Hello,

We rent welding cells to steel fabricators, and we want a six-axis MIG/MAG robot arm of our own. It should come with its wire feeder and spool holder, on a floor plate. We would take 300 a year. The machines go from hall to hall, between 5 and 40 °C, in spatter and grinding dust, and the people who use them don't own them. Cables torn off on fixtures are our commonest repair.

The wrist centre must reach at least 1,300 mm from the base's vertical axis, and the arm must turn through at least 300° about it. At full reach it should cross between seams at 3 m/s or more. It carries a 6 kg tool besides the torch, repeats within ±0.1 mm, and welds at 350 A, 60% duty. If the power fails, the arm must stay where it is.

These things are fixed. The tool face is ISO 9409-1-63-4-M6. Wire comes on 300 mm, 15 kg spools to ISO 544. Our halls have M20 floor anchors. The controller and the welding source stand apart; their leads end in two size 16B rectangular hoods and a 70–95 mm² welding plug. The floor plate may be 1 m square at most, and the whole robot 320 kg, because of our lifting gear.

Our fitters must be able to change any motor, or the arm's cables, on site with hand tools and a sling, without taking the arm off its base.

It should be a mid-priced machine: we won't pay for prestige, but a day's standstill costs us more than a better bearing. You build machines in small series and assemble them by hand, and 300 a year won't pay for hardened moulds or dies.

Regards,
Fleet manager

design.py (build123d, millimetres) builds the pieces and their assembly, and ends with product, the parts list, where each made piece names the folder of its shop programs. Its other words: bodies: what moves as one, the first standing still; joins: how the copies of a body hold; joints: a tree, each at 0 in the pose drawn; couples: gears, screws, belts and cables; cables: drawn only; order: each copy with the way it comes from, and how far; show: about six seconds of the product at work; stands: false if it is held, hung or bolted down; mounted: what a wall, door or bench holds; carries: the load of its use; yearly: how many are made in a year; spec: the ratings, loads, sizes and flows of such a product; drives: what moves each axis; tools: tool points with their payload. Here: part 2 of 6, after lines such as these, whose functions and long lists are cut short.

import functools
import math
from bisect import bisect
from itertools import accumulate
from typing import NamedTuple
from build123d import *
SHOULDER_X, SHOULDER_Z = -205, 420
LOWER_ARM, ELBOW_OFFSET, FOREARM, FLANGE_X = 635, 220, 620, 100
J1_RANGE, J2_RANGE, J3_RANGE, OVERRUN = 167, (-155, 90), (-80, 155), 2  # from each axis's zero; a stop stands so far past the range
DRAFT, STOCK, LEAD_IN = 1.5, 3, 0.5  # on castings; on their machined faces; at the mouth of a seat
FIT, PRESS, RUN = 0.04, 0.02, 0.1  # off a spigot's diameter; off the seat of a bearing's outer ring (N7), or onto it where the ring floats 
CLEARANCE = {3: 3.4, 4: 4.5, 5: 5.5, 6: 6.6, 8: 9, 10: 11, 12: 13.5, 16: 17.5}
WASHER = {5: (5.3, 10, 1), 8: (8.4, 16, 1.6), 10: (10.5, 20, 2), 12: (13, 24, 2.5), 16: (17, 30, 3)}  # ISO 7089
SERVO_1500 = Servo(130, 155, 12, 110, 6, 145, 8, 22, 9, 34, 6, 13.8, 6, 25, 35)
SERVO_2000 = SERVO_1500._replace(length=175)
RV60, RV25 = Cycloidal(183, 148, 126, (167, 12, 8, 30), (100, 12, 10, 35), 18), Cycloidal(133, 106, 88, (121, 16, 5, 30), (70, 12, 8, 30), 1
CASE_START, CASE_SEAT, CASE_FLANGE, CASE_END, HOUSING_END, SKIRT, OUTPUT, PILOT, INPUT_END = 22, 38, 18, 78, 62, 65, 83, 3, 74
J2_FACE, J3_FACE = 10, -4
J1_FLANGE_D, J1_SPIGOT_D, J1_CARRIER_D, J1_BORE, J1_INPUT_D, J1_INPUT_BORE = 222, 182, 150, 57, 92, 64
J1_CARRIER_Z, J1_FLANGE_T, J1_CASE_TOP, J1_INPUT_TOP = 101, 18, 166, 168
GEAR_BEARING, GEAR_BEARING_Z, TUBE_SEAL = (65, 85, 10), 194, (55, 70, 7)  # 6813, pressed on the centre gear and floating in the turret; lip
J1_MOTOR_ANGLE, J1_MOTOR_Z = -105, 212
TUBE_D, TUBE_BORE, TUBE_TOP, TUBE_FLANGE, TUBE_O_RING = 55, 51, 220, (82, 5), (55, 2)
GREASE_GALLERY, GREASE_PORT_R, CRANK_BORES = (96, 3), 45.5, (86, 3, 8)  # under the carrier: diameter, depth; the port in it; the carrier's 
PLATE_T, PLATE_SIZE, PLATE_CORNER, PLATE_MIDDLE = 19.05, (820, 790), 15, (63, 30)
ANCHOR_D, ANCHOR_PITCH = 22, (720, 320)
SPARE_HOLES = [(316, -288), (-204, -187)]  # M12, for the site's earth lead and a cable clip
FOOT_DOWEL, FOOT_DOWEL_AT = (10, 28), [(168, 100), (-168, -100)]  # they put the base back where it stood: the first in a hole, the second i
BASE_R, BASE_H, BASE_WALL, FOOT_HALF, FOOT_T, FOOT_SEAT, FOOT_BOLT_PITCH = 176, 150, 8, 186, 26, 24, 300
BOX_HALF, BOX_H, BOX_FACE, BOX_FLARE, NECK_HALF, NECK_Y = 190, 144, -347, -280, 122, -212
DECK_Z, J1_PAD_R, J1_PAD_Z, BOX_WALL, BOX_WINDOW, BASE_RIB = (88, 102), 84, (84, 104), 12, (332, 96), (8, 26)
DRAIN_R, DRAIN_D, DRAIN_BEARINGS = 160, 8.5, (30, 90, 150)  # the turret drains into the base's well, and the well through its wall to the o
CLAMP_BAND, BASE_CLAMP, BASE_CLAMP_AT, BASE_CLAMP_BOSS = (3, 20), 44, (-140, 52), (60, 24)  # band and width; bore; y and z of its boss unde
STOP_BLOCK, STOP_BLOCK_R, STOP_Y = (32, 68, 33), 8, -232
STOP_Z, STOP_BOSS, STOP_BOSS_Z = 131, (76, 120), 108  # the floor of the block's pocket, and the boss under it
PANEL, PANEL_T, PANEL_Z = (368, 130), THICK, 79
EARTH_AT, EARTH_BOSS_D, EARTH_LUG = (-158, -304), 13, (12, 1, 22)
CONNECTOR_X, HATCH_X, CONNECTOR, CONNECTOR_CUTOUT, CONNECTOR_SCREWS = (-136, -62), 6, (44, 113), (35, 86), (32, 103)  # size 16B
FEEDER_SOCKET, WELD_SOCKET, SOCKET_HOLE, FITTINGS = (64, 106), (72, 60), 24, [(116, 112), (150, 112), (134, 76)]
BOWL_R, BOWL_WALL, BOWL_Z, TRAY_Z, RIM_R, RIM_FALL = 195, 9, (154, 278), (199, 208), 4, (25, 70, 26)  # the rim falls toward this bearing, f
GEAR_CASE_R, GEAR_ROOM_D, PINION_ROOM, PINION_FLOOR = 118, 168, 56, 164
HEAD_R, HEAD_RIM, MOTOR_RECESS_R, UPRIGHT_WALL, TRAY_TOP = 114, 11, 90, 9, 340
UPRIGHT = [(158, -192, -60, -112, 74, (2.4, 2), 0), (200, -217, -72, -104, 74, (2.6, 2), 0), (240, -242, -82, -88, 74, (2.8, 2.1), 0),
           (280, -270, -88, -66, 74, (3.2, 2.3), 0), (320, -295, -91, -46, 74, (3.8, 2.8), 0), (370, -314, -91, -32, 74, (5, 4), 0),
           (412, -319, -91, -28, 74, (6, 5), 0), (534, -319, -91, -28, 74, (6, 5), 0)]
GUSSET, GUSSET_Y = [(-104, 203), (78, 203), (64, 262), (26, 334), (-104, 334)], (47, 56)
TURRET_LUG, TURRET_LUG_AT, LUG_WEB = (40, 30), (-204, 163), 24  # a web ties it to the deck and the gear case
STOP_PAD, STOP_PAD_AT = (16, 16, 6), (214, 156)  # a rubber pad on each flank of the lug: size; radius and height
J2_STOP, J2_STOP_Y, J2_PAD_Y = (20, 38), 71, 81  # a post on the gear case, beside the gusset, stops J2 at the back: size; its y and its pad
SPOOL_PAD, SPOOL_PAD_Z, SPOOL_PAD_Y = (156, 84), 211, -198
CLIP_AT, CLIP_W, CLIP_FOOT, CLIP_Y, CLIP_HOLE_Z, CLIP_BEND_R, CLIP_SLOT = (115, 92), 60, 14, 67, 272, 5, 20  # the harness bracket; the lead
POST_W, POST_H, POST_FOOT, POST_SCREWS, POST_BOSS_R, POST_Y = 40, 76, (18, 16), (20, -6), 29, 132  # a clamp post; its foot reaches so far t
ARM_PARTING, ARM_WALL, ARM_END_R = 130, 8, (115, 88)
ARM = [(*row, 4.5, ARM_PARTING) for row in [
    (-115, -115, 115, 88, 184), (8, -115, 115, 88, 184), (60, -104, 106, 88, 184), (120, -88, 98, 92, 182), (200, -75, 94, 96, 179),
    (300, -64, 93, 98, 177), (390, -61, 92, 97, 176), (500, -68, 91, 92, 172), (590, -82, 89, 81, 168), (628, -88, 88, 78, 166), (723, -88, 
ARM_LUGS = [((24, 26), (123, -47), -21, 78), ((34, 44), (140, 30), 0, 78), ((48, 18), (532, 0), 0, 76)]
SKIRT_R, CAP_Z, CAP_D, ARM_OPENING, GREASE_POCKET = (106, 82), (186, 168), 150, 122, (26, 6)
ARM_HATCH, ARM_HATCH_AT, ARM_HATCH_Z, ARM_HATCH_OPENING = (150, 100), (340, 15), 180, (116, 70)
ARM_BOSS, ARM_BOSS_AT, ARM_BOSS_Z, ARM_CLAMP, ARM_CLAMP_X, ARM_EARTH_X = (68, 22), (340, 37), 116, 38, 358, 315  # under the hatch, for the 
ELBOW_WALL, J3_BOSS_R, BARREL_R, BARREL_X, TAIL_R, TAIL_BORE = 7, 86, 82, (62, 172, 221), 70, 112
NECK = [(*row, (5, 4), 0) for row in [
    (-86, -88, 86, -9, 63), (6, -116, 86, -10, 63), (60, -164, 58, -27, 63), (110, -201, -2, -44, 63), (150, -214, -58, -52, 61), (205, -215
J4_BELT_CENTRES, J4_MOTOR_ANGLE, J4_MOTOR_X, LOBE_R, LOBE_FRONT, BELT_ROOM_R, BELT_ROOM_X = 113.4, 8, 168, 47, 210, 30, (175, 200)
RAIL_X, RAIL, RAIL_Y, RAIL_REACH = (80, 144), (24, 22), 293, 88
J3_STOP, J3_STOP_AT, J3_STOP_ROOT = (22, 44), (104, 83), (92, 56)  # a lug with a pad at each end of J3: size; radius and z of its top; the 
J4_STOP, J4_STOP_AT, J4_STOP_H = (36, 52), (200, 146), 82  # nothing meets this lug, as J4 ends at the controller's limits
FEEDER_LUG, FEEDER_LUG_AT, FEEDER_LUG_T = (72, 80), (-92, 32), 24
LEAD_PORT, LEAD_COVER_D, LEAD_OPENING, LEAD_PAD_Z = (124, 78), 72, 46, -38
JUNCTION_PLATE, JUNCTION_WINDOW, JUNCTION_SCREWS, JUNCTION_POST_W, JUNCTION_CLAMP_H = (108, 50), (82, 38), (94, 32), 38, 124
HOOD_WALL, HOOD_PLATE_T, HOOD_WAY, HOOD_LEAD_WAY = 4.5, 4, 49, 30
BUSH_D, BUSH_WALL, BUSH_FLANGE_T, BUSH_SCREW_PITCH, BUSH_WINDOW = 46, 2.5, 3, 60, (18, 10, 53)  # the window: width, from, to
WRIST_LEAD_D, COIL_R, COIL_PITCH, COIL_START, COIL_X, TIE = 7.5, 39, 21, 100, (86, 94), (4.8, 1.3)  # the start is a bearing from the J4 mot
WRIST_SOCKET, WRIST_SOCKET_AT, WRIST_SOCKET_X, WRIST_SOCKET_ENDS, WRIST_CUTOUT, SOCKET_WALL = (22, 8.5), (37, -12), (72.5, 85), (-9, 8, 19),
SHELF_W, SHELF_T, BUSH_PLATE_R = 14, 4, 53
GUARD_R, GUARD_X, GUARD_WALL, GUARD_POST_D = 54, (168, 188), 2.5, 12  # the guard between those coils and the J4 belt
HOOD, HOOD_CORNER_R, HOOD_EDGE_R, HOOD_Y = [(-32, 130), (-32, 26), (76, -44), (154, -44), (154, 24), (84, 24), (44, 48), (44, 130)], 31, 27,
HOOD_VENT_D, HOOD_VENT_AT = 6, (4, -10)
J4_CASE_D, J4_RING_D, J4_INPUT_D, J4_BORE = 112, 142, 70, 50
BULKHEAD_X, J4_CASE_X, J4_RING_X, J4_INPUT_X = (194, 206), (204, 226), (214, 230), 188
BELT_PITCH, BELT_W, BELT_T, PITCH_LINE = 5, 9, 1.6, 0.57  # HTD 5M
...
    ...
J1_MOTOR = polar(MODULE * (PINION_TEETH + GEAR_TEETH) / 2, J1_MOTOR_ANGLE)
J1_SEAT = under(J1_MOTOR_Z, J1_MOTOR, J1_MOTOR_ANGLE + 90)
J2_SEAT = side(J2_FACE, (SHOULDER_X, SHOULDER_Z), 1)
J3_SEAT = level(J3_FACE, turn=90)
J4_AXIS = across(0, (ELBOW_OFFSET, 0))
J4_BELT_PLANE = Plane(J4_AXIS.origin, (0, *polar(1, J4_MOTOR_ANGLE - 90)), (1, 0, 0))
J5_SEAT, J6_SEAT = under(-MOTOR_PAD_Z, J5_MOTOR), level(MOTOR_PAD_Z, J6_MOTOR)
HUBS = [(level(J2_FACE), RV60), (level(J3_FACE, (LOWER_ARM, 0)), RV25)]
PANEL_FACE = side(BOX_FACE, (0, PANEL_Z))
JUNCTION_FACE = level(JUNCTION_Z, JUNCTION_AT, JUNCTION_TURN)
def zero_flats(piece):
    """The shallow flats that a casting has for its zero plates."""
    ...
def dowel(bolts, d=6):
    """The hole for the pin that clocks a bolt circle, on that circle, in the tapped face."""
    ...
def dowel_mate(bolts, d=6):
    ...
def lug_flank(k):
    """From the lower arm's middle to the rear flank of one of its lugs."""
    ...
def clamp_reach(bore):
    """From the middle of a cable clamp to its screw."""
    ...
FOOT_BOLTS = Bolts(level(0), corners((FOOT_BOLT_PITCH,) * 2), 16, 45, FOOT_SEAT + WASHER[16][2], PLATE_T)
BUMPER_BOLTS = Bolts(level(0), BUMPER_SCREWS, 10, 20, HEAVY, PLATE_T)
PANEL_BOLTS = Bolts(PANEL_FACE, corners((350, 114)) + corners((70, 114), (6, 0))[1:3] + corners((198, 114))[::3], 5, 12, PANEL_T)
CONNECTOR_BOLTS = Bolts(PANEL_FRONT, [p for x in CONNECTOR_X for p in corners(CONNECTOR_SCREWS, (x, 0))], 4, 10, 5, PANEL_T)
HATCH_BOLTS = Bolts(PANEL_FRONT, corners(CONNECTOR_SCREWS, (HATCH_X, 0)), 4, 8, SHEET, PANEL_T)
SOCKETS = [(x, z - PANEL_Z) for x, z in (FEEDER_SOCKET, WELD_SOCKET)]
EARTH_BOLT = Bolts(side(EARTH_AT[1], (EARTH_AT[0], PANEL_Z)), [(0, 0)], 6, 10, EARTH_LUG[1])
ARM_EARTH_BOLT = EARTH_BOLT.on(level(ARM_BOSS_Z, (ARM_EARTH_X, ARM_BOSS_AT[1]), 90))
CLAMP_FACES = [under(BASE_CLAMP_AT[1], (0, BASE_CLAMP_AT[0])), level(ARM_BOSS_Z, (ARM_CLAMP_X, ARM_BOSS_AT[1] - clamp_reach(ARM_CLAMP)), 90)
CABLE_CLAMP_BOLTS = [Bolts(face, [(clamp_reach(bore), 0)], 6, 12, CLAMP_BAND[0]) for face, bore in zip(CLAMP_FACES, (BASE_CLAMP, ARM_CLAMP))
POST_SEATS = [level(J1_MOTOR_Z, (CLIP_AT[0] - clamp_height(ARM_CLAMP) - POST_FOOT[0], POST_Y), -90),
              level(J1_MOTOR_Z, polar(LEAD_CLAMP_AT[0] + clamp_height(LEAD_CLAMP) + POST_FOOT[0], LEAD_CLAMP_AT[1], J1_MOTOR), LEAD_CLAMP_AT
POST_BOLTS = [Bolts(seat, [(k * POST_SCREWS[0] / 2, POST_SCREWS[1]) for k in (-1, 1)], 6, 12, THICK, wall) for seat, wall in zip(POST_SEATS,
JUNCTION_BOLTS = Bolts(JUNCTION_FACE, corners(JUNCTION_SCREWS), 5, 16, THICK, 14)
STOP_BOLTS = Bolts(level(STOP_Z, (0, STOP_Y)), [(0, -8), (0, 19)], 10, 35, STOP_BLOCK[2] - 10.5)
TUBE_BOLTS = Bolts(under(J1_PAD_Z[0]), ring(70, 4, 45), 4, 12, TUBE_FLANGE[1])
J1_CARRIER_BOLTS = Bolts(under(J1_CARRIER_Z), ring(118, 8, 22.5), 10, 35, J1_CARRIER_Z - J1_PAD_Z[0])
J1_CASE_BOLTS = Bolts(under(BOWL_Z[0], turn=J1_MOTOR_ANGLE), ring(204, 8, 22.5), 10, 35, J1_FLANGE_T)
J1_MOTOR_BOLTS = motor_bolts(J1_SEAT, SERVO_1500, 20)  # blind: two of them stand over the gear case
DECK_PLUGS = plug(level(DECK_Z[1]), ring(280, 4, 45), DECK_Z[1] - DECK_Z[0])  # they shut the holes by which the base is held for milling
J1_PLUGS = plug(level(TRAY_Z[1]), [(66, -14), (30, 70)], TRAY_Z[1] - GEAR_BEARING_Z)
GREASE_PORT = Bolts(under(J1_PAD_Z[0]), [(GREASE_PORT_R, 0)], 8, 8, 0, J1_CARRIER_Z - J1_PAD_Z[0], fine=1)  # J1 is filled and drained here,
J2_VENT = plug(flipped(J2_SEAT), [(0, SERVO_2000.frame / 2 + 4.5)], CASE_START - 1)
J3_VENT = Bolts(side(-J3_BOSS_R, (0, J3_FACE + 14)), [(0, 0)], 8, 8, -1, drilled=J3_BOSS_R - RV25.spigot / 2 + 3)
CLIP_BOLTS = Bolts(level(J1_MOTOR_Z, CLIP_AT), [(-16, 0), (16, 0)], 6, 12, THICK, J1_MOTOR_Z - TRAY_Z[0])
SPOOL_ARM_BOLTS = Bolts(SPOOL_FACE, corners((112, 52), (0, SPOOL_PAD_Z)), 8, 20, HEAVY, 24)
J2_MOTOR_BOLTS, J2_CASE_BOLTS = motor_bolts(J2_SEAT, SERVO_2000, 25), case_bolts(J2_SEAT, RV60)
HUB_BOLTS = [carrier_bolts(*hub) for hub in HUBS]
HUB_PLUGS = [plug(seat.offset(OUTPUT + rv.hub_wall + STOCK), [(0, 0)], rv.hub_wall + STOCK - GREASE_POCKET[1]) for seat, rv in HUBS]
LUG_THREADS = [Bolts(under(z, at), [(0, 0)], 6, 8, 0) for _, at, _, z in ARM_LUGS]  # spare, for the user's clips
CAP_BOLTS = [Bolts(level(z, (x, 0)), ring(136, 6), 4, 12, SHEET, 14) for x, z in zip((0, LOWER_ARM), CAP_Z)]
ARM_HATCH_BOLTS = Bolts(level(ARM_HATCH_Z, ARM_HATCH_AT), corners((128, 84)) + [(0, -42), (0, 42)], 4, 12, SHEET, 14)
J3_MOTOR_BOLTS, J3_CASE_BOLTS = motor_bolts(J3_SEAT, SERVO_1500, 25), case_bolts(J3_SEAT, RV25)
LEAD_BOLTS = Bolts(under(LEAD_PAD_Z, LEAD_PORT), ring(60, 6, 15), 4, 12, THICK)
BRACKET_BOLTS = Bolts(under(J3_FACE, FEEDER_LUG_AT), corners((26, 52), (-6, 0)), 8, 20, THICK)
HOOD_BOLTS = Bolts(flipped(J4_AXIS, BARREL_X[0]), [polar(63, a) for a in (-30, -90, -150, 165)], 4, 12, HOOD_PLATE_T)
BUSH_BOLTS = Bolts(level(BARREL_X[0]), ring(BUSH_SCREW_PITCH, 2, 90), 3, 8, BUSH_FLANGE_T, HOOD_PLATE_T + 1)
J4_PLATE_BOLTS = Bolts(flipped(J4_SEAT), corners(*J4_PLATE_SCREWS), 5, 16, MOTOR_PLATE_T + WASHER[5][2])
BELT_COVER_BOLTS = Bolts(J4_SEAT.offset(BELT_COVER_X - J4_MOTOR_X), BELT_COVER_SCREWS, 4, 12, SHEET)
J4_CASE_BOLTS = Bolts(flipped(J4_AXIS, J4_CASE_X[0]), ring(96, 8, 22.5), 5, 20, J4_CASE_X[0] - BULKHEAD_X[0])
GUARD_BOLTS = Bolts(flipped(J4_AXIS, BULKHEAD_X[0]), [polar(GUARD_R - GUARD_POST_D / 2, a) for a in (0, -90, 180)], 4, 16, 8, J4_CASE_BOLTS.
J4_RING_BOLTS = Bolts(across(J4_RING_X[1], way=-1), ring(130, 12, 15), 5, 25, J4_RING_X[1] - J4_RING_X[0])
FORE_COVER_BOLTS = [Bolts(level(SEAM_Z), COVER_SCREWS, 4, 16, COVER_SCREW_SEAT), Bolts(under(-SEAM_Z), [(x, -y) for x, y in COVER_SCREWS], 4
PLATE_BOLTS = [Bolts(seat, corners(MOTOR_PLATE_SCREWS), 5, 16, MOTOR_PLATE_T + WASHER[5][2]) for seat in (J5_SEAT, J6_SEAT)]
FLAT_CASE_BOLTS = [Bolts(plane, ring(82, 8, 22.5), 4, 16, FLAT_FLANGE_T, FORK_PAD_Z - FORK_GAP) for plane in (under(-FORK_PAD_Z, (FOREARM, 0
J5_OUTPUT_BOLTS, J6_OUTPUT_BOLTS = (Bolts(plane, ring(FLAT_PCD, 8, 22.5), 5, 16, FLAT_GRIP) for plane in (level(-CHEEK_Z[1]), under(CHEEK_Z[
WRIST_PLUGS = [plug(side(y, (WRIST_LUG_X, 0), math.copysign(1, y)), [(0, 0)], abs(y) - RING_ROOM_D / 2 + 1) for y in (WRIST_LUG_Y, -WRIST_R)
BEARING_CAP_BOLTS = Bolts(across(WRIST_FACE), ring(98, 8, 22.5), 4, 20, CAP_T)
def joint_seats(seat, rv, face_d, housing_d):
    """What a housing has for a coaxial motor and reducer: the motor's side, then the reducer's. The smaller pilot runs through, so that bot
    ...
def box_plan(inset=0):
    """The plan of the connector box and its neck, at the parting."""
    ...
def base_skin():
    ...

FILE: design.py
@functools.cache
def base_room():
    """The hollow under the deck and in the box, with the window to the panel"""
    with BuildPart() as room:
        extrude(box_plan(BASE_WALL), BOX_H - BASE_WALL + STOCK, dir=(0, 0, 1), taper=DRAFT)
        cut(rod(2 * BASE_R + 2, DECK_Z[0] - 2, BASE_H), pad(STOP_BOSS, (0, STOP_Y + 8), 12, BOX_H, STOP_BOSS_Z))
        add(boss(BASE_R - BASE_WALL + 1, -STOCK, DECK_Z[0]))
        cut(*[prism(oblong((BASE_R, BASE_RIB[0]), (J1_PAD_R - 4 + BASE_R / 2, 0)), level(DECK_Z[0], turn=a), -BASE_RIB[1], 1) for a in (0, 60, 120, 180)])
        cut(boss(J1_PAD_R, DECK_Z[0] + 1, J1_PAD_Z[0] - STOCK), pad(BASE_CLAMP_BOSS, (clamp_reach(BASE_CLAMP) / 2, 0), 8, BASE_CLAMP_AT[1] - DECK_Z[0] - 1, STOCK, CLAMP_FACES[0]))
        cut(prism(oblong((44, 24), (-10, 0), 6), EARTH_BOLT.plane, -22, -4), rod(EARTH_BOSS_D, -5, STOCK, EARTH_BOLT.plane))
        add(prism(oblong(BOX_WINDOW, radius=14), PANEL_FACE, -BOX_WALL - 8, 3 * STOCK))
        add(rod(TUBE_D - 8, DECK_Z[0] - 10, J1_PAD_Z[1] + STOCK))
    return room.part


BASE_DECK = Seat(under(J1_PAD_Z[0]), 2 * J1_PAD_R - 20, above=STOCK + 1)
BASE_PAD, BASE_PILOT = Seat(level(J1_PAD_Z[1]), 2 * J1_PAD_R + 6, above=STOCK + 1), Seat(level(J1_PAD_Z[1]), J1_CARRIER_D, PILOT, lead=LEAD_IN)
BASE_BORE, EARTH_SEAT = Seat(under(J1_PAD_Z[0]), TUBE_D, J1_PAD_Z[1] - J1_PAD_Z[0]), Seat(EARTH_BOLT.plane, EARTH_BOSS_D + 2, above=STOCK + 1)
BASE_GALLERY = Seat(level(J1_CARRIER_Z), *GREASE_GALLERY)
TUBE_O_RING_SEAT = Seat(BASE_BORE.plane, TUBE_D + 1.6 * TUBE_O_RING[1], 1.35 * TUBE_O_RING[1], lead=LEAD_IN)
FOOT_SEATS, FOOT_HOLES = holes(level(FOOT_SEAT), FOOT_BOLTS.spots, 34, 0, STOCK), holes(level(FOOT_SEAT), FOOT_BOLTS.spots, CLEARANCE[16], FOOT_SEAT)
FOOT_DOWELS = [holes(under(0), [(x, -y)], FOOT_DOWEL[0], 12) for x, y in FOOT_DOWEL_AT]
FOOT_SLOT, J1_SLOT = slotted(FOOT_DOWELS[1], FOOT_DOWELS[0].spots[0]), slotted(dowel_mate(J1_CARRIER_BOLTS))
BASE_CLAMP_SEAT = Seat(CLAMP_FACES[0], BASE_CLAMP_BOSS[0] + 6, above=STOCK + 1, spots=[(clamp_reach(BASE_CLAMP) / 2, 0)])
# Three drains from the well, and a weep hole at the floor for what runs down the cable tube
BASE_DRAINS = [holes(rim(Plane.XY, a, r, z + DRAIN_D / 2 + 0.3), [(0, 0)], DRAIN_D, 18) for a, r, z in [(a, BASE_R + 3, DECK_Z[1]) for a in DRAIN_BEARINGS] + [(90, FOOT_HALF + 1, 1)]]
STOP_POCKET = oblong([size + RUN for size in STOP_BLOCK[:2]], radius=STOP_BLOCK_R, plane=STOP_BOLTS.plane)
TIP_RELIEFS = holes(PANEL_FACE, CONNECTOR_BOLTS.spots + HATCH_BOLTS.spots, 5, 2)  # for the screws that end behind the panel


def make_base():
    with BuildPart() as part:
        add(base_skin())
        cut(base_room())
        cut(slab(-10, 0))
        cut(slab(0, 20, PANEL_FACE))
        cut(BASE_DECK, BASE_PAD, BASE_PILOT, BASE_GALLERY, BASE_BORE, TUBE_O_RING_SEAT, FOOT_SEATS, BASE_CLAMP_SEAT, EARTH_SEAT, TIP_RELIEFS)
        extrude(STOP_POCKET, STOP_BLOCK[2], mode=Mode.SUBTRACT)
        cut(FOOT_HOLES, FOOT_DOWELS[0], FOOT_SLOT, *BASE_DRAINS, J1_CARRIER_BOLTS.clear(), J1_SLOT, TUBE_BOLTS, GREASE_PORT, DECK_PLUGS, STOP_BOLTS, CABLE_CLAMP_BOLTS[0], EARTH_BOLT, PANEL_BOLTS)
    return part.part


# ---------------------------------------------------------------- turret
UP_TURRET = Plane((0, 0, 0), (0, 0, 1), (0, 1, 0))
RIM_PLANE = Plane((*polar(RIM_FALL[1], RIM_FALL[0]), BOWL_Z[1]), z_dir=(*polar(math.tan(math.radians(RIM_FALL[2])), RIM_FALL[0]), 1))
HEAD_RECESS = boss(HEAD_R - HEAD_RIM, HOUSING_END + 10, CASE_SEAT + STOCK, J2_SEAT)
# The lug's flanks; their pads lie flat on the stop block when J1 has overrun its range
LUG_FLANKS = [level(STOP_PAD_AT[1], turn=k * (J1_RANGE + OVERRUN)).location * side(k * (STOP_BLOCK[0] / 2 + STOP_PAD[2]), (STOP_PAD_AT[0], 0), -k).location for k in (-1, 1)]
# The post's top; the lower arm's large lug lies flat on its pad when J2 has overrun its range. Forward, the arm comes down on the floor plate or the base
J2_STOP_FACE = Plane(link_frame((SHOULDER_X, 0, SHOULDER_Z), 90 - J2_RANGE[1] - OVERRUN) * side(lug_flank(1) + STOP_PAD[2], (ARM_LUGS[1][1][0], J2_PAD_Y)).location)


@functools.cache
def upright():
    """The shoulder upright with its head, open to the right for the J2 reducer."""
    return body(UPRIGHT, end=(HEAD_R, "z"), at=UP_TURRET).cut(HEAD_RECESS, zero_flats("Turret")[1])


@functools.cache
def turret_lugs():
    """The pad for the spool arm, and the lug that meets the base's stop block."""
    with BuildPart() as lug:
        add([pad(TURRET_LUG, TURRET_LUG_AT, 5, 0, y, side(0)) for y in (-26, 26)])
        cut(*[prism(oblong((80, 80)), Plane(flank), 0, 30) for flank in LUG_FLANKS])
    return [solid.cut(rod(2 * (BOWL_R - BOWL_WALL) + 4, 0, TRAY_TOP)) for solid in (pad(SPOOL_PAD, (0, SPOOL_PAD_Z), 12, 150, STOCK - SPOOL_PAD_Y, side(0)), lug.part)]


@functools.cache
def bowl():
    """The bowl with its rounded rim, its deck, and the gear case that hangs under the deck. All that is inside it is drafted away from the deck."""
    inner, (bottom, top), (deck_under, deck) = BOWL_R - BOWL_WALL, BOWL_Z, TRAY_Z
    with BuildPart() as part:
        add(rod(2 * BOWL_R, bottom, top))
        cut(boss(inner - lean(top - deck), top + 1, deck), boss(inner - lean(deck_under - bottom), bottom - 1, deck_under), slab(0, 200, RIM_PLANE), zero_flats("Turret")[0])
        fillet([e for e in part.edges() if e.geom_type != GeomType.LINE and e.center().Z > deck + 1], RIM_R)
        add([boss(GEAR_CASE_R, deck_under + 1, bottom - STOCK), boss(PINION_ROOM / 2 + 10, deck_under + 1, bottom + 2, level(0, J1_MOTOR))])
        add(pad((inner - GEAR_CASE_R + 8, LUG_WEB), (-(inner + GEAR_CASE_R) / 2, 0), 2, deck_under + 1, bottom + 2))
        add([boss(SERVO_1500.pcd / 2 + 9.5, deck - 1, z, level(0, J1_MOTOR)) for z in (GEAR_BEARING_Z, J1_MOTOR_Z + STOCK)])
        add([boss(GEAR_BEARING[1] / 2 + 5, deck - 1, J1_MOTOR_Z), boss(CLIP_W / 2 + 5, deck - 1, J1_MOTOR_Z + STOCK, level(0, CLIP_AT))])
        add([boss(POST_BOSS_R, deck - 1 - J1_MOTOR_Z, STOCK, seat) for seat in POST_SEATS])
        add(pad(J2_STOP, (J2_STOP_FACE.origin.X, J2_STOP_Y), 4, deck - 1, J2_STOP_FACE.origin.Z + 1).cut(slab(0, 5, J2_STOP_FACE)))
        with BuildPart() as gusset:
            add(prism(outline(GUSSET, 8), side(0), -GUSSET_Y[1] - STOCK, -GUSSET_Y[0] + STOCK))
            add(pad((400, GUSSET_Y[1] - GUSSET_Y[0] - STOCK), (0, sum(GUSSET_Y) / 2), 1, deck_under, TRAY_TOP), mode=Mode.INTERSECT)
        cut(boss(GEAR_ROOM_D / 2, bottom - 5, GEAR_BEARING_Z), boss(TUBE_D / 2 + 3, bottom, J1_MOTOR_Z + STOCK + 1), boss(PINION_ROOM / 2 - 5, top, PINION_FLOOR + STOCK, level(0, J1_MOTOR)))
    return part.part


@functools.cache
def motor_recess():
    """The recess that the J2 motor lies in; it opens down and back into the tray."""
    floor = BOWL_Z[1] - SHOULDER_Z - 6
    with BuildPart() as room:
        with BuildSketch(flipped(J2_SEAT, -STOCK)):
            Circle(MOTOR_RECESS_R)
            add(outline([polar(MOTOR_RECESS_R - 1, 212), (6, floor), (130, floor), (130, TRAY_TOP - SHOULDER_Z), polar(MOTOR_RECESS_R - 4, -35), (0, 0)]))
        extrude(amount=100, taper=1)
        add(rod(SERVO_2000.spigot - 10, -10, CASE_SEAT + STOCK + 1, J2_SEAT))
    return room.part


@functools.cache
def tray_room():
    """What the tray and the hollow under the deck take out of the upright."""
    with BuildPart() as room:
        add(rod(2 * (BOWL_R - BOWL_WALL) + 2, BOWL_Z[0], BOWL_Z[1]))
        cut(prism(oblong((2 * BOWL_R, BOWL_R), (0, J2_FACE - STOCK + BOWL_R / 2)), Plane.XY, TRAY_Z[0] + 3, TRAY_TOP))
    return room.part


@functools.cache
def upright_room():
    """The hollows of the upright, one to each side of its web"""
    web = J2_FACE - STOCK
    with BuildPart() as room:
        add(body(UPRIGHT[:5], UPRIGHT_WALL, at=UP_TURRET))
        cut(slab(0, TRAY_Z[0] - 9), slab(web, web + UPRIGHT_WALL + 1, side(0, way=1)), rod(2 * HEAD_R - 4, -100, 100, J2_SEAT), rod(2 * GEAR_CASE_R + 8, 0, TRAY_TOP))
        cut(prism(oblong((600, 300), (0, web + 1 - 150)), Plane.XY, 0, TRAY_Z[1] + 1))
    return room.part


TURRET_FOOT = Seat(under(BOWL_Z[0]), 2 * GEAR_CASE_R + 4, above=STOCK + 1)
TURRET_BORES = [Seat(under(BOWL_Z[0]), J1_SPIGOT_D, J1_CASE_TOP - BOWL_Z[0] + 1, lead=LEAD_IN), Seat(under(GEAR_BEARING_Z), GEAR_BEARING[1] + PRESS, GEAR_BEARING[2] + 0.3, lead=LEAD_IN),
                Seat(under(GEAR_BEARING_Z), GEAR_BEARING[1] - 6, GEAR_BEARING[2] + 1), Seat(under(GEAR_BEARING_Z), TUBE_SEAL[1], J1_MOTOR_Z - GEAR_BEARING_Z + STOCK)]
TRAY_SEATS = [Seat(flipped(J1_SEAT), SERVO_1500.pcd + 23, above=STOCK + 1), Seat(CLIP_BOLTS.plane, CLIP_W + 12, above=STOCK + 1),
              Seat(flipped(J1_SEAT), SERVO_1500.spigot, SERVO_1500.spigot_h + 0.5, lead=LEAD_IN), Seat(flipped(J1_SEAT), PINION_ROOM, J1_MOTOR_Z - PINION_FLOOR)]
POST_FACES = holes(level(J1_MOTOR_Z), [tuple(seat.origin)[:2] for seat in POST_SEATS], 2 * POST_BOSS_R + 2, 0, STOCK + 1)
J2_MOTOR_SEATS, J2_CASE_SEATS = joint_seats(J2_SEAT, RV60, 2 * MOTOR_RECESS_R - 10, 2 * HEAD_R + 4)
TRAY_DRAINS = holes(under(TRAY_Z[0]), [polar(DRAIN_R, a) for a in (15, 55, -75, -120)], DRAIN_D, TRAY_Z[1] - TRAY_Z[0])
SPOOL_SEAT = Seat(side(SPOOL_PAD_Y, (0, SPOOL_PAD_Z)), 184, above=STOCK + 1)


def make_turret():
    with BuildPart() as part:
        add(upright())
        cut(tray_room(), motor_recess())
        add([bowl(), *turret_lugs()])
        cut(upright_room())
        cut(TURRET_FOOT, *TURRET_BORES, *TRAY_SEATS, POST_FACES, SPOOL_SEAT)
        cut(*J2_MOTOR_SEATS, *J2_CASE_SEATS)
        cut(TRAY_DRAINS, J1_CASE_BOLTS, J1_MOTOR_BOLTS, J1_PLUGS, J2_VENT, CLIP_BOLTS, *POST_BOLTS, SPOOL_ARM_BOLTS, J2_MOTOR_BOLTS, J2_CASE_BOLTS)
    return part.part

# ---------------------------------------------------------------- lower arm
ARM_ENDS = dict(start=(ARM_END_R[0], "z"), end=(ARM_END_R[1], "z"))


@functools.cache
def arm_skin():
    with BuildPart() as skin:
        add(body(ARM, **ARM_ENDS))
        for (seat, rv), r, caps in zip(HUBS, SKIRT_R, CAP_BOLTS):
            add([boss(r, ARM_PARTING - 5 - seat.origin.Z, SKIRT - STOCK, seat), boss(CAP_D / 2, -30, STOCK, caps.plane)])
            cut(boss(rv.spigot / 2 - 1, SKIRT - STOCK - 1, OUTPUT - PILOT - STOCK, seat), boss(GREASE_POCKET[0] / 2, SKIRT, OUTPUT + GREASE_POCKET[1], seat))
        add([pad(size, (0, 0), 4, ARM_PARTING - 20, z, level(0, at, angle)) for size, at, angle, z in ARM_LUGS] + [pad(ARM_HATCH, (0, 0), 12, -20, STOCK, ARM_HATCH_BOLTS.plane)])
        cut(*zero_flats("Lower arm"))
    return skin.part


def arm_openings():
    return [*[boss(ARM_OPENING / 2, -caps.through - 2, 25, caps.plane) for caps in CAP_BOLTS], pad(ARM_HATCH_OPENING, (0, 0), 14, -ARM_HATCH_BOLTS.through - 2, 25, ARM_HATCH_BOLTS.plane)]


@functools.cache
def arm_room():
    """The hollow for the harness, with its three openings to the right"""
    with BuildPart() as room:
        add(body(ARM, ARM_WALL, **ARM_ENDS))
        for (seat, rv), caps in zip(HUBS, CAP_BOLTS):
            cut(boss(rv.spigot / 2 + 8, SKIRT, OUTPUT + rv.hub_wall + STOCK, seat), rod(CAP_D - 3, -caps.through, 5, caps.plane))
        cut(prism(oblong(ARM_HATCH, radius=12), ARM_HATCH_BOLTS.plane, -ARM_HATCH_BOLTS.through, 5), pad(ARM_BOSS, ARM_BOSS_AT, 6, ARM_BOSS_Z - 20, ARM_BOSS_Z + STOCK))
        add(arm_openings())
    return room.part


def hub_seats(seat, rv, skirt_r):
    """The left side of a hub: its skirt, the room for the reducer's case and the pilot for its carrier."""
    return [Seat(flipped(seat, SKIRT), 2 * skirt_r + 4, above=STOCK + 1), Seat(flipped(seat, SKIRT), rv.spigot + 6, OUTPUT - PILOT - SKIRT),
            Seat(flipped(seat, OUTPUT - PILOT), rv.carrier, PILOT, lead=LEAD_IN)]


HUB_SEATS = [hub_seats(*hub, r) for hub, r in zip(HUBS, SKIRT_R)]
HUB_HOLES = [b._replace(grip=rv.hub_wall).clear() for b, (_, rv) in zip(HUB_BOLTS, HUBS)]
HUB_SLOTS = [slotted(dowel_mate(b)) for b in HUB_BOLTS]
HUB_SCREW_SEATS = [h._replace(d=WASHER[b.d][1] + 1, depth=0, above=STOCK + 1) for h, b in zip(HUB_HOLES, HUB_BOLTS)]  # for hardened washers, which spread the preload on the aluminium
CAP_SEATS = [Seat(b.plane, CAP_D + 4, above=STOCK + 1) for b in CAP_BOLTS] + [Seat(ARM_HATCH_BOLTS.plane, 176, above=STOCK + 1)]


def make_lower_arm():
    with BuildPart() as part:
        add(arm_skin())
        cut(arm_room())
        cut(*HUB_SEATS[0], *HUB_SEATS[1], *HUB_SCREW_SEATS, *CAP_SEATS, prism(oblong([size + 4 for size in ARM_BOSS], ARM_BOSS_AT), Plane.XY, ARM_BOSS_Z, ARM_BOSS_Z + STOCK + 1))
        cut(*HUB_HOLES, *HUB_SLOTS, *HUB_PLUGS, *CAP_BOLTS, ARM_HATCH_BOLTS, ARM_EARTH_BOLT, CABLE_CLAMP_BOLTS[1], *LUG_THREADS)
    return part.part


# ---------------------------------------------------------------- elbow housing
UP_NECK = Plane((0, 0, 0), (0, 1, 0), (0, 0, 1))


def j3_stops(r):
    """Where the two J3 stops stand at that radius; the lower arm's lug lies flat on a pad when J3 has overrun its range."""
    return [Plane(Rot(0, 0, k * OVERRUN - end - 90) * Pos(r, k * (lug_flank(2) + STOP_PAD[2])) * Rot(0, 0, 90 - k * 90)) for k, end in zip((1, -1), J3_RANGE)]


J3_STOP_FACES = [rim(stop, -90, lean(STOP_PAD[1] / 2), J3_STOP_AT[1] - STOP_PAD[1] / 2, DRAFT) for stop in j3_stops(J3_STOP_AT[0])]


@functools.cache
def elbow_skin():
    rear, step, front = BARREL_X
    with BuildPart() as lobe:  # the belt case that carries the J4 motor
        add(prism(oval(BARREL_R - 10, LOBE_R, J4_BELT_CENTRES), J4_BELT_PLANE, J4_MOTOR_X - 15, LOBE_FRONT + 15))
        add(pad((LOBE_FRONT - J4_MOTOR_X + 2, 200), ((LOBE_FRONT + J4_MOTOR_X) / 2 - 1, ELBOW_OFFSET), 3, -5, -170), mode=Mode.INTERSECT)
    with BuildPart() as skin:
        add(body(NECK, start=(J3_BOSS_R, "z"), at=UP_NECK))
        add(spun([(0, rear - 5), (TAIL_BORE / 2 - 2, rear - 5), (TAIL_R, rear - 2), (TAIL_R, step - 2), (BARREL_R, step + 12), (BARREL_R, front + 2), (J4_RING_D / 2 - 3, front + 5), (0, front + 5)], J4_AXIS))
        add(lobe.part)
        add([pad(RAIL, (x, RAIL_Y), 8, 0, z) for x in RAIL_X for z in (-RAIL_REACH, RAIL_REACH / 2)])
        add([pad(J3_STOP, (0, J3_STOP[1] / 2), 3, 0, z, stop) for r, z in (J3_STOP_AT, J3_STOP_ROOT) for stop in j3_stops(r)])
        add([pad(J4_STOP, J4_STOP_AT, 16, 0, z) for z in (-12, J4_STOP_H)])
        add([pad(FEEDER_LUG, FEEDER_LUG_AT, 12, 0, z) for z in (J3_FACE - STOCK - 1, FEEDER_LUG_T)])
        add([boss(LEAD_COVER_D / 2, LEAD_PAD_Z + 5, STOCK, LEAD_BOLTS.plane), pad([size + 2 for size in JUNCTION_PLATE], (0, 0), 8, -20, STOCK, JUNCTION_FACE)])
        cut(boss(J3_BOSS_R - 2, -60, -STOCK, J3_SEAT), boss(RV25.flange / 2 - 2, HOUSING_END + 12, CASE_SEAT + STOCK, J3_SEAT))
        cut(spun([(0, -60), (RV25.spigot / 2 - 7 + lean(60), -60), (RV25.spigot / 2 - 7, 0), (RV25.spigot / 2 - 7 + lean(60), 60), (0, 60)]), *zero_flats("Elbow housing"))
    return skin.part


def lead_opening():
    return boss(LEAD_OPENING / 2 - 1, LEAD_PAD_Z, 22, LEAD_BOLTS.plane)


def junction_window():
    return pad(JUNCTION_WINDOW, (0, 0), 16, -JUNCTION_BOLTS.through - 2, 22, JUNCTION_FACE)


def barrel_room():
    """The barrel's bore, with a rib round the belt guard and the J4 reducer's bulkhead; it runs on past both ends"""
    (rear, step, front), back = BARREL_X, BULKHEAD_X[0] - 2
    bore, neck, mouth = TAIL_R - ELBOW_WALL, J4_INPUT_D / 2 + 4, J4_RING_D / 2 - 1
    rib = [(bore, GUARD_X[0] - 5), (TAIL_BORE / 2, GUARD_X[0] - 1), (TAIL_BORE / 2, BELT_ROOM_X[0] - 2), (bore, BELT_ROOM_X[0] - 1)]
    return spun([(0, rear - 33), (TAIL_BORE / 2 - 2, rear - 30), (TAIL_BORE / 2, rear - 6), (TAIL_BORE / 2, rear + 15), (bore, rear + 22), *rib, (bore, back), (neck, back),
                 (neck, BULKHEAD_X[1] + STOCK), (mouth, BULKHEAD_X[1] + STOCK), (mouth, front + 6), (mouth - 2, front + 30), (0, front + 33)], J4_AXIS)


@functools.cache
def elbow_room():
    """The hollow of neck and barrel, the belt's room and the openings that carry their core"""
    back = BULKHEAD_X[0] - 2
    with BuildPart() as room:
        add(body(NECK[1:], ELBOW_WALL, at=UP_NECK))
        cut(rod(2 * J3_BOSS_R + 16, -100, 100), slab(back - 3, 400, across(0)))
        cut(slab(0, 100, side(30)))
        cut(rod(LEAD_SEAT.d + 2 * ELBOW_WALL, -ELBOW_WALL, 10, LEAD_BOLTS.plane))  # the wall steps in behind the lead cover's seat
        cut(rod(LEAD_COVER_D - 3, -16, 10, LEAD_BOLTS.plane), prism(oblong(JUNCTION_PLATE, radius=8), JUNCTION_FACE, -JUNCTION_BOLTS.through, 5))
        add(barrel_room())
        add(prism(oval(BELT_ROOM_R + 14, BELT_ROOM_R, J4_BELT_CENTRES), J4_BELT_PLANE, BELT_ROOM_X[0], back - 1))
        add(rod(2 * BELT_ROOM_R - 1, *BELT_ROOM_X, J4_BELT_PLANE.shift_origin(J4_BELT_PLANE.from_local_coords((J4_BELT_CENTRES + BELT_WINDOW_AT[0], 0)))))
        add([lead_opening(), junction_window()])
    return room.part


J3_MOTOR_SEATS, J3_CASE_SEATS = joint_seats(J3_SEAT, RV25, 2 * J3_BOSS_R + 8, 2 * J3_BOSS_R + 8)
BRACKET_SEAT, LEAD_SEAT = Seat(BRACKET_BOLTS.plane, 108, above=16), Seat(LEAD_BOLTS.plane, LEAD_COVER_D + 3, above=16)
JUNCTION_SEAT = oblong([size + 6 for size in JUNCTION_PLATE], radius=10, plane=JUNCTION_FACE)
J4_SEATS = [Seat(J4_AXIS.offset(BARREL_X[2]), 2 * BARREL_R + 2, above=2 * STOCK), Seat(J4_AXIS.offset(BULKHEAD_X[1]), J4_RING_D + 6, above=20), Seat(J4_AXIS.offset(BULKHEAD_X[1]), J4_CASE_D, BULKHEAD_X[1] - J4_CASE_X[0], lead=LEAD_IN)]
TAIL_SEAT, J4_SPOTFACES = Seat(HOOD_BOLTS.plane, 2 * TAIL_R + 4, above=2 * STOCK), holes(flipped(J4_AXIS, BULKHEAD_X[0]), J4_CASE_BOLTS.spots + GUARD_BOLTS.spots, 10, 0, STOCK)
J4_OPENING = Seat(J4_PLATE_BOLTS.plane, PULLEY_FLANGE[0] + J4_MOTOR_TRAVEL + 4, BELT_ROOM_X[0] - J4_MOTOR_X + 1)
BELT_WINDOW = Seat(BELT_COVER_BOLTS.plane, 2 * BELT_ROOM_R, BELT_COVER_X - BELT_ROOM_X[1] + 1, spots=[BELT_WINDOW_AT])  # through it the belt is laid on, watched and gauged


def lobe_seat(plane, edge):
    """The outline that is milled on the belt case for a plate with its straight edge there."""
    return oblong((LOBE_R + 10 - edge, 2 * J4_PLATE_R + 3), ((LOBE_R + 10 + edge) / 2, 0), 10, plane)


LOBE_SEATS = [lobe_seat(J4_PLATE_BOLTS.plane, J4_PLATE_EDGE - J4_MOTOR_TRAVEL / 2 - 1), lobe_seat(BELT_COVER_BOLTS.plane, BELT_COVER_EDGE - 1)]


def make_elbow_housing():
    with BuildPart() as part:
        add(elbow_skin())
        cut(elbow_room())
        cut(*J3_MOTOR_SEATS, *J3_CASE_SEATS, BRACKET_SEAT, LEAD_SEAT)
        cut(*J4_SEATS, TAIL_SEAT, J4_SPOTFACES, J4_OPENING, BELT_WINDOW)
        for seat in (*LOBE_SEATS, JUNCTION_SEAT):
            extrude(seat, 8, mode=Mode.SUBTRACT)
        cut(J3_MOTOR_BOLTS, J3_CASE_BOLTS, J3_VENT, BRACKET_BOLTS, LEAD_BOLTS, JUNCTION_BOLTS, HOOD_BOLTS, GUARD_BOLTS, J4_PLATE_BOLTS, BELT_COVER_BOLTS, J4_CASE_BOLTS.clear())
    return part.part


HOOD_HOLES = HOOD_BOLTS.on(Plane(J4_BELT_PLANE.location.inverse() * HOOD_BOLTS.plane.location)).clear()
HOOD_SPOTFACES = HOOD_HOLES._replace(d=8.5, depth=0, above=STOCK)
HOOD_VENT = holes(across(HOOD[3][0], HOOD_VENT_AT), [(0, 0)], HOOD_VENT_D, HOOD_WALL + 2)


def hood_body(wall=0):
    """Drafted both ways from the plane through the axes of J4 and its motor, and rounded all over."""
    with BuildPart() as part:
        with BuildSketch(side(0)) as profile:
            add(outline(HOOD, HOOD_CORNER_R))
            if wall:
                offset(amount=-wall)
        for y in HOOD_Y:
            extrude(profile.sketch, abs(y) - wall, dir=(0, y, 0), taper=DRAFT)
        fillet([edge for face in part.faces().filter_by(Plane.XZ) for edge in face.edges()], HOOD_EDGE_R - wall)
        cut(slab(BARREL_X[0] - (HOOD_PLATE_T + 1 if wall else 1), 200))
    return part.part


@functools.cache
def hood_skin():
    back, front, slope = BARREL_X[0] - HOOD_PLATE_T - 0.5, BARREL_X[0] + 1.5, lean(TAIL_R)
    with BuildPart() as flange:
        add(rod(2 * TAIL_R, 0, 2 * BARREL_X[0]))
        add(prism(outline([(-TAIL_R - 1, back), (0, back - slope), (TAIL_R + 1, back), (TAIL_R + 1, front), (0, front + slope), (-TAIL_R - 1, front)]), across(0), -100, 100), mode=Mode.INTERSECT)
    return hood_body().fuse(flange.part)


def hood_ways():
    """The ways of the torch cable and of the J4 encoder's lead; each ends in a cone."""
    r, lead = HOOD_WAY / 2, HOOD_LEAD_WAY / 2
    return [spun([(0, -32), (r, -30), (r, BARREL_X[0] + 22), (0, BARREL_X[0] + 24)]), spun([(0, 10), (lead, 10), (lead, 42), (0, 44)], level(0, (J4_BELT_CENTRES, 0)))]


@functools.cache
def hood_room():
    """Its hollow"""
    with BuildPart() as room:
        add(hood_body(HOOD_WALL))
        add(hood_ways())
    return room.part


def make_elbow_hood():
    """Closes the barrel, leads the torch cable in and shields the J4 encoder's lead."""
    with BuildPart() as part:
        add(hood_skin())
        cut(hood_room())
        cut(slab(BARREL_X[0], 100))
        cut(HOOD_SPOTFACES, HOOD_HOLES, HOOD_VENT, BUSH_BOLTS)
    return part.part


WRIST_SOCKETS = [side(WRIST_SOCKET_AT[1], (WRIST_SOCKET_AT[0], x), 1) for x in WRIST_SOCKET_X]
SHELF, SHELF_L = rim(Plane.XY, COIL_START, COIL_R - WRIST_LEAD_D / 2, sum(COIL_X) / 2), COIL_X[1] - COIL_X[0] + WRIST_LEAD_D


def make_hood_bush():
    """Keeps the twisting torch cable off the hood's edges; the J4 encoder's lead leaves by its window.
    Its wall holds the sockets of the wrist motors' leads and its shelf their tie; both come out of the barrel with the hood"""
    (x0, z0), (x1, z1), (width, low, high), face = *HOOD[1:3], BUSH_WINDOW, BARREL_X[0]
    (x, y), (wall_w, wall_t, wall_top), shelf_h = WRIST_SOCKET_AT, SOCKET_WALL, SHELF.origin.Z + SHELF_L / 2 + TIE[1] - face
    with BuildPart() as part:
        add(rod(BUSH_D, -30, face))
        with BuildSketch(BUSH_BOLTS.plane):
            Circle(BUSH_PLATE_R)
            add(oblong((BUSH_PLATE_R, 12), (BUSH_PLATE_R / 2, y)), mode=Mode.INTERSECT)
            Circle(COIL_R - 2)
        extrude(amount=BUSH_FLANGE_T)
        add(prism(oblong((wall_w, wall_t), (x, y - wall_t / 2)), Plane.XY, face, wall_top))
        add(prism(oblong((SHELF_W, shelf_h), (0, (SHELF_L - shelf_h) / 2 + TIE[1])), SHELF, -SHELF_T, 0))
        cut(*[prism(oblong(WRIST_CUTOUT), seat, -wall_t, 0) for seat in WRIST_SOCKETS])
        cut(*[prism(oblong((TIE[0] + 0.6, 3), (0, k * (SHELF_L / 2 + 1.5))), SHELF, -SHELF_T, 0) for k in (-1, 1)])
        cut(slab(4, 60, Plane((x0, 0, z0), z_dir=(z1 - z0, 0, x0 - x1))), Seat(level(face + BUSH_FLANGE_T), BUSH_D - 2 * BUSH_WALL, 100, lead=1.5))
        cut(prism(oblong((width, high - low), (0, (low + high) / 2), width / 2 - 1), across(0), 0, BUSH_D))
        cut(BUSH_BOLTS.clear(), BUSH_BOLTS.clear()._replace(d=6.5, depth=0, above=shelf_h))
    return part.part


GUARD_HOLES = GUARD_BOLTS.on(under(BULKHEAD_X[0])).clear()


def make_belt_guard():
    """A cup over the hollow pulley and its screws, open only toward the belt's runs. It shuts the barrel to 2 mm, and its own screws lie sunk"""
    (back, front), foot = GUARD_X, BULKHEAD_X[0]
    with BuildPart() as part:
        turn([(J4_BORE / 2, back, 0.8), (GUARD_R, back, 0.8), (GUARD_R, front, 0.8), (GUARD_R - GUARD_WALL, front), (GUARD_R - GUARD_WALL, back + GUARD_WALL), (J4_BORE / 2, back + GUARD_WALL)])
        cut(prism(oblong((GUARD_R, 2 * (pulley_r(HOLLOW_PULLEY_TEETH) + BELT_T)), (GUARD_R / 2 + 1, 0)), level(0, turn=J4_MOTOR_ANGLE - 90), back + GUARD_WALL, front))
        add(holes(under(back), GUARD_HOLES.spots, GUARD_POST_D - 1, foot - STOCK - back).solids())
        add(holes(under(back), GUARD_HOLES.spots, J4_SPOTFACES.d - 0.4, foot - back).solids())  # its feet stand in spot faces, which centre it
        cut(GUARD_HOLES, GUARD_HOLES._replace(d=8, depth=0, above=foot - back))
    return part.part


# ---------------------------------------------------------------- forearm and its covers
@functools.cache
def fore_shell():
    return body(FORE, **FORE_ENDS)


@functools.cache
def fore_skin():
    """The forearm between its covers, with the belt pockets in both sides."""
    rows, top = [(FORE_REAR + POCKET_INSET + 1, *FORE_ROWS[1][1:]), *FORE_ROWS[1:-1]], SEAM_Z + STOCK
    with BuildPart() as pocket:
        with BuildSketch(level(POCKET_FLOOR)):
            add(outline([(x, y0 + POCKET_INSET + 2) for x, y0, y1 in rows] + [(x, y1 - POCKET_INSET - 3) for x, y0, y1 in rows[::-1]], 6))
            with Locations((FOREARM, 0)):
                Circle(FORK_PAD_D / 2 + 1)
        extrude(amount=SEAM_Z + 2 * STOCK - POCKET_FLOOR - 1, taper=-DRAFT)
        cut(*[boss(6.5, POCKET_FLOOR - 5, SEAM_Z + 2 * STOCK, level(0, at)) for at in COVER_SCREWS], rod(FORK_PAD_D - 6, FORK_GAP, FORK_PAD_Z + STOCK, level(0, (FOREARM, 0))))
    with BuildPart() as skin:
        add(fore_shell())
        add(prism(outline([(FORE_REAR, 0), (FORE_REAR + lean(top), top), (2 * FOREARM, top), (2 * FOREARM, -top), (FORE_REAR + lean(top), -top)]), side(0), -200, 200), mode=Mode.INTERSECT)
        add(spun([(0, ROOT_X[0] - 5), (J4_RING_D / 2 - 6, ROOT_X[0] - 5), (BARREL_R - 1, ROOT_X[0] - 2), (BARREL_R - 1, ROOT_X[1]), ROOT_CONE[::-1], (0, ROOT_CONE[0])], across(0)))
        cut(pocket.part, pocket.part.mirror(Plane.XY))
        add([pad((MOTOR_PAD[0] + 4, MOTOR_PAD[1] + 8), (0, 0), 12, -12, STOCK, seat) for seat in (J5_SEAT, J6_SEAT)])
        cut(*zero_flats("Forearm"))
    return skin.part


def motor_windows():
    return [pad(MOTOR_WINDOW, (0, 0), 8, -20, STOCK + 12, seat) for seat in (J5_SEAT, J6_SEAT)]


@functools.cache
def fork_room():
    """The gap between the prongs, the arch for the torch cable, the motor box and the bores that are cored."""
    plan = outline([(TUNNEL_X, -TUNNEL_R), (MOTOR_BOX_END + 30, -FORK_GAP + 1), (MOTOR_BOX_END + 30, FORK_GAP - 1), (TUNNEL_X, TUNNEL_R)], 14)
    with BuildPart() as room:
        add(prism(oblong((300, 250), (MOTOR_BOX_END + 150, 25)), Plane.XY, -FORK_GAP, FORK_GAP))
        fillet(room.edges().filter_by(Axis.Y).group_by(Axis.X)[0], 10)
        add(prism(plan, side(TUNNEL_ROOF), 0, TUNNEL_ROOF + 100))
        cut(prism(oblong((2 * SLEEVE_X[1], 2 * FORK_GAP)), side(SADDLE_Y, way=1), 0, TUNNEL_ROOF))
        add(prism(outline(MOTOR_BOX, 4), Plane.XY, -FORK_GAP, FORK_GAP))
        x0, x1, width = DUCT_EXIT
        add(prism(oblong((x1 - x0, width), ((x0 + x1) / 2, 0), 5), side(SADDLE_Y, way=1), 0, MOTOR_BOX[0][1] - SADDLE_Y + 8))
        add(motor_windows())
        add([boss(FORK_BORE / 2 - 4, 0, k * (SEAM_Z + STOCK), level(0, (FOREARM, 0))) for k in (-1, 1)])
        add(spun([(0, ROOT_X[0] - 8), (J4_RING_D / 2 - 4, ROOT_X[0] - 8), (J4_RING_D / 2 - 4, J4_RING_X[1] - STOCK), (SLEEVE_D / 2 - 4, J4_RING_X[1] - STOCK),
                  (SLEEVE_D / 2 - 4, SLEEVE_X[1] + 2), (0, SLEEVE_X[1] + 2)], across(0)))
    return room.part


ROOT_FACE = across(ROOT_X[0], way=-1)
ROOT_SEATS = [Seat(ROOT_FACE, 2 * BARREL_R + 2, above=2 * STOCK), Seat(ROOT_FACE, J4_RING_D, J4_RING_X[1] - ROOT_X[0], lead=LEAD_IN),
              Seat(J4_RING_BOLTS.plane, SLEEVE_FLANGE[0] + 0.4, SLEEVE_FLANGE[1]), Seat(J4_RING_BOLTS.plane, SLEEVE_D, SLEEVE_X[1] + 1 - J4_RING_X[1])]
PEG_HOLE = holes(J4_RING_BOLTS.plane.offset(-SLEEVE_FLANGE[1]), [(SLEEVE_PEG[2], 0)], SLEEVE_PEG[0] + 0.5, SLEEVE_PEG[1] + 1)
J4_SLOT = slotted(dowel(J4_RING_BOLTS, 4))
FORK_SEATS = [Seat(b.plane, FORK_PAD_D, above=SEAM_Z - FORK_PAD_Z + 1) for b in FLAT_CASE_BOLTS]
FORK_BORES = [Seat(b.plane, FORK_BORE, FORK_PAD_Z - FORK_GAP + 1, lead=LEAD_IN) for b in FLAT_CASE_BOLTS]


def make_forearm():
    with BuildPart() as part:
        add(fore_skin())
        cut(fork_room())
        cut(slab(SEAM_Z, 200), slab(-200, -SEAM_Z), *[prism(oblong(MOTOR_PAD, radius=10), seat, 0, 20) for seat in (J5_SEAT, J6_SEAT)])
        cut(*ROOT_SEATS, *FORK_SEATS, *FORK_BORES)
        cut(J4_RING_BOLTS, J4_SLOT, PEG_HOLE, *FORE_COVER_BOLTS, *PLATE_BOLTS, *FLAT_CASE_BOLTS)
    return part.part


@functools.cache
def cover_skin():
    """The right cover's crown, with stock on its joint face."""
    with BuildPart() as skin:
        add(fore_shell())
        add(slab(SEAM_Z - COVER_STOCK, 200), mode=Mode.INTERSECT)
    return skin.part


@functools.cache
def cover_room():
    """Its hollow, with a boss for each screw"""
    with BuildPart() as room:
        add(body(FORE, COVER_WALL, **FORE_ENDS))
        cut(*[boss(6.5, FORE_HALF, SEAM_Z - 2 * STOCK, level(0, at)) for at in COVER_SCREWS])
    return room.part


COVER_NOTCHES = holes(level(SEAM_Z + COVER_SCREW_SEAT), COVER_SCREWS[:-len(COVER_END_SCREWS)], 8.5, 0, FORE_HALF - SEAM_Z)
COVER_END_NOTCHES = [COVER_NOTCHES.plane * Pos(polar(4, a, at)) * SlotCenterToCenter(8, COVER_NOTCHES.d, a) for at, a in COVER_END_SCREWS.items()]


@functools.cache
def make_right_cover():
    with BuildPart() as part:
        add(cover_skin())
        cut(cover_room())
        cut(slab(0, SEAM_Z))
        for notch in COVER_END_NOTCHES:
            extrude(notch, COVER_NOTCHES.above, mode=Mode.SUBTRACT)
        cut(COVER_NOTCHES, FORE_COVER_BOLTS[0].clear())
    return part.part


def make_left_cover():
    with BuildPart() as part:
        mirror(make_right_cover(), Plane.XY)
    return part.part


# ---------------------------------------------------------------- wrist body
# Rows along J6, over the cheeks as cast: x, half width along J5, half height, fullness
WRIST_ROWS = [(x, -wide, wide, -high, high, n, 0) for x, wide, high, n in [
    (-CHEEK_R - 2, CHEEK_Z[1] + CHEEK_STOCK, WRIST_R + 1, 5), (24, CHEEK_Z[1] + CHEEK_STOCK, WRIST_R + 1, 5), (44, CHEEK_Z[1] + CHEEK_STOCK - 1, WRIST_R + 1, 4), (68, WRIST_R - 4, WRIST_R - 4, 2)]]


@functools.cache
def wrist_skin():
    """The J6 barrel with two cheeks behind it; the torch cable swings in the slot between them."""
    slot, length = (2 * CHEEK_R + WRIST_WALL_X, CHEEK_Z[0] + GEAR_FLOOR[0]), 2 * CHEEK_R
    with BuildPart() as part:
        add(body(WRIST_ROWS, at=side(0)))
        add(prism(oval(CHEEK_R, WRIST_R + 3, WRIST_FACE / 2), Plane.XY, -70, 70), mode=Mode.INTERSECT)
        add([rod(2 * WRIST_R, WRIST_FACE / 2, WRIST_FACE, across(0)), *[pad((2 * STOCK, 2 * WRIST_R + 4), (WRIST_FACE, 0), 1, 0, y, side(0)) & rod(2 * WRIST_R, 0, length + STOCK, across(0)) for y in (-WRIST_R, WRIST_R)]])
        add(pad(WRIST_LUG, (WRIST_LUG_X, 0), 8, WRIST_R - 10, WRIST_LUG_Y, side(0, way=1)))
        cut(*[pad(slot, (WRIST_WALL_X - slot[0] / 2, (GEAR_FLOOR[0] - CHEEK_Z[0]) / 2), 5, y, 0, side(0)) for y in (-WRIST_R - 5, WRIST_R + 5)], *zero_flats("Wrist body"))
    return part.part


def wrist_room():
    """The gear case as it is cored: the rooms of ring and pinion, which run on past the casting"""
    ends = ((RING_ROOM_D, RING_ROOM_X, WRIST_FACE + 30, across(0)), (FORK_BEARING[1], GEAR_FLOOR[1], CHEEK_Z[1] + 30, Plane.XY))
    return [spun([(0, z0 + STOCK), (d / 2 - STOCK, z0 + STOCK), (d / 2 - STOCK, z1), (0, z1 + 2)], plane) for d, z0, z1, plane in ends]


WRIST_FRONT, RIGHT_CHEEK = BEARING_CAP_BOLTS.plane, level(CHEEK_Z[1])

BARREL_SEATS = [Seat(WRIST_FRONT, 2 * WRIST_R + 4, above=STOCK + 2), Seat(WRIST_FRONT, FLANGE_BEARING[1] - PRESS, WRIST_FACE - FLANGE_BEARING_X, lead=LEAD_IN), Seat(WRIST_FRONT, RING_ROOM_D, WRIST_FACE - RING_ROOM_X),
                Seat(across(RING_ROOM_X), WRIST_SEAL[1], WRIST_SEAL[2], lead=LEAD_IN), Seat(across(RING_ROOM_X), WRIST_SEAL[0] + 1, RING_ROOM_X - WRIST_WALL_X + 5)]
CHEEK_SEATS = [Seat(RIGHT_CHEEK, FORK_BEARING[1] + PRESS, CHEEK_Z[1] - GEAR_FLOOR[1], lead=LEAD_IN), Seat(level(GEAR_FLOOR[1]), SEALING_CAP_D, GEAR_FLOOR[1] - GEAR_FLOOR[0] + 1, lead=LEAD_IN),
               Seat(J5_OUTPUT_BOLTS.plane.offset(FLAT_GRIP), SEALING_CAP_D - 1, above=CHEEK_Z[1] - CHEEK_Z[0] - FLAT_GRIP + 1)]
CHEEK_PILOT = Seat(flipped(J5_OUTPUT_BOLTS.plane), FLAT_SPIGOT[0], FLAT_GRIP, lead=LEAD_IN)


def make_wrist_body():
    with BuildPart() as part:
        add(wrist_skin())
        cut(*wrist_room(), slab(CHEEK_Z[1], 100), slab(-100, -CHEEK_Z[1]))
        cut(*BARREL_SEATS, *CHEEK_SEATS, CHEEK_PILOT)
        cut(BEARING_CAP_BOLTS, J5_OUTPUT_BOLTS.clear(), *WRIST_PLUGS)
    return part.part


# ---------------------------------------------------------------- pieces cut from sheet, each lying on XY
def punch(spots, d):
    """Round holes in the sketch that is being drawn."""
    with Locations(*spots):
        Circle(d / 2, mode=Mode.SUBTRACT)


def fold(t, r, y, x0, x1):
    """Adds a square bend that starts at y and turns up, and gives the plane of the flange's outer face."""
    revolve(oblong((x1 - x0, t), ((x0 + x1) / 2, t / 2), plane=side(y)), Axis((0, y, t + r), (1, 0, 0)), 90)
    return side(y + r + t, (0, t + r))


def plate_blank():
    with BuildSketch() as blank:
        add(oblong(PLATE_SIZE, PLATE_MIDDLE, PLATE_CORNER))
        with Locations(PLATE_MIDDLE), GridLocations(*ANCHOR_PITCH, 2, 3):
            Circle(ANCHOR_D / 2, mode=Mode.SUBTRACT)
    return blank.sketch


PLATE_THREADS = [FOOT_BOLTS.on(level(PLATE_T)), BUMPER_BOLTS.on(level(PLATE_T)), Bolts(level(PLATE_T), SPARE_HOLES, 12, 0, 0, PLATE_T)]
PLATE_DOWELS = holes(level(PLATE_T), FOOT_DOWEL_AT, FOOT_DOWEL[0], PLATE_T)


def make_floor_plate():
    with BuildPart() as part:
        extrude(plate_blank(), PLATE_T)
        cut(*PLATE_THREADS, PLATE_DOWELS)
    return part.part


def panel_blank():
    with BuildSketch() as blank:
        RectangleRounded(*PANEL, 6)
        with Locations(*[(x, 0) for x in (*CONNECTOR_X, HATCH_X)]):
            RectangleRounded(*CONNECTOR_CUTOUT, 2, mode=Mode.SUBTRACT)
        punch(SOCKETS, SOCKET_HOLE)
        punch(PANEL_BOLTS.spots, CLEARANCE[PANEL_BOLTS.d])
    return blank.sketch
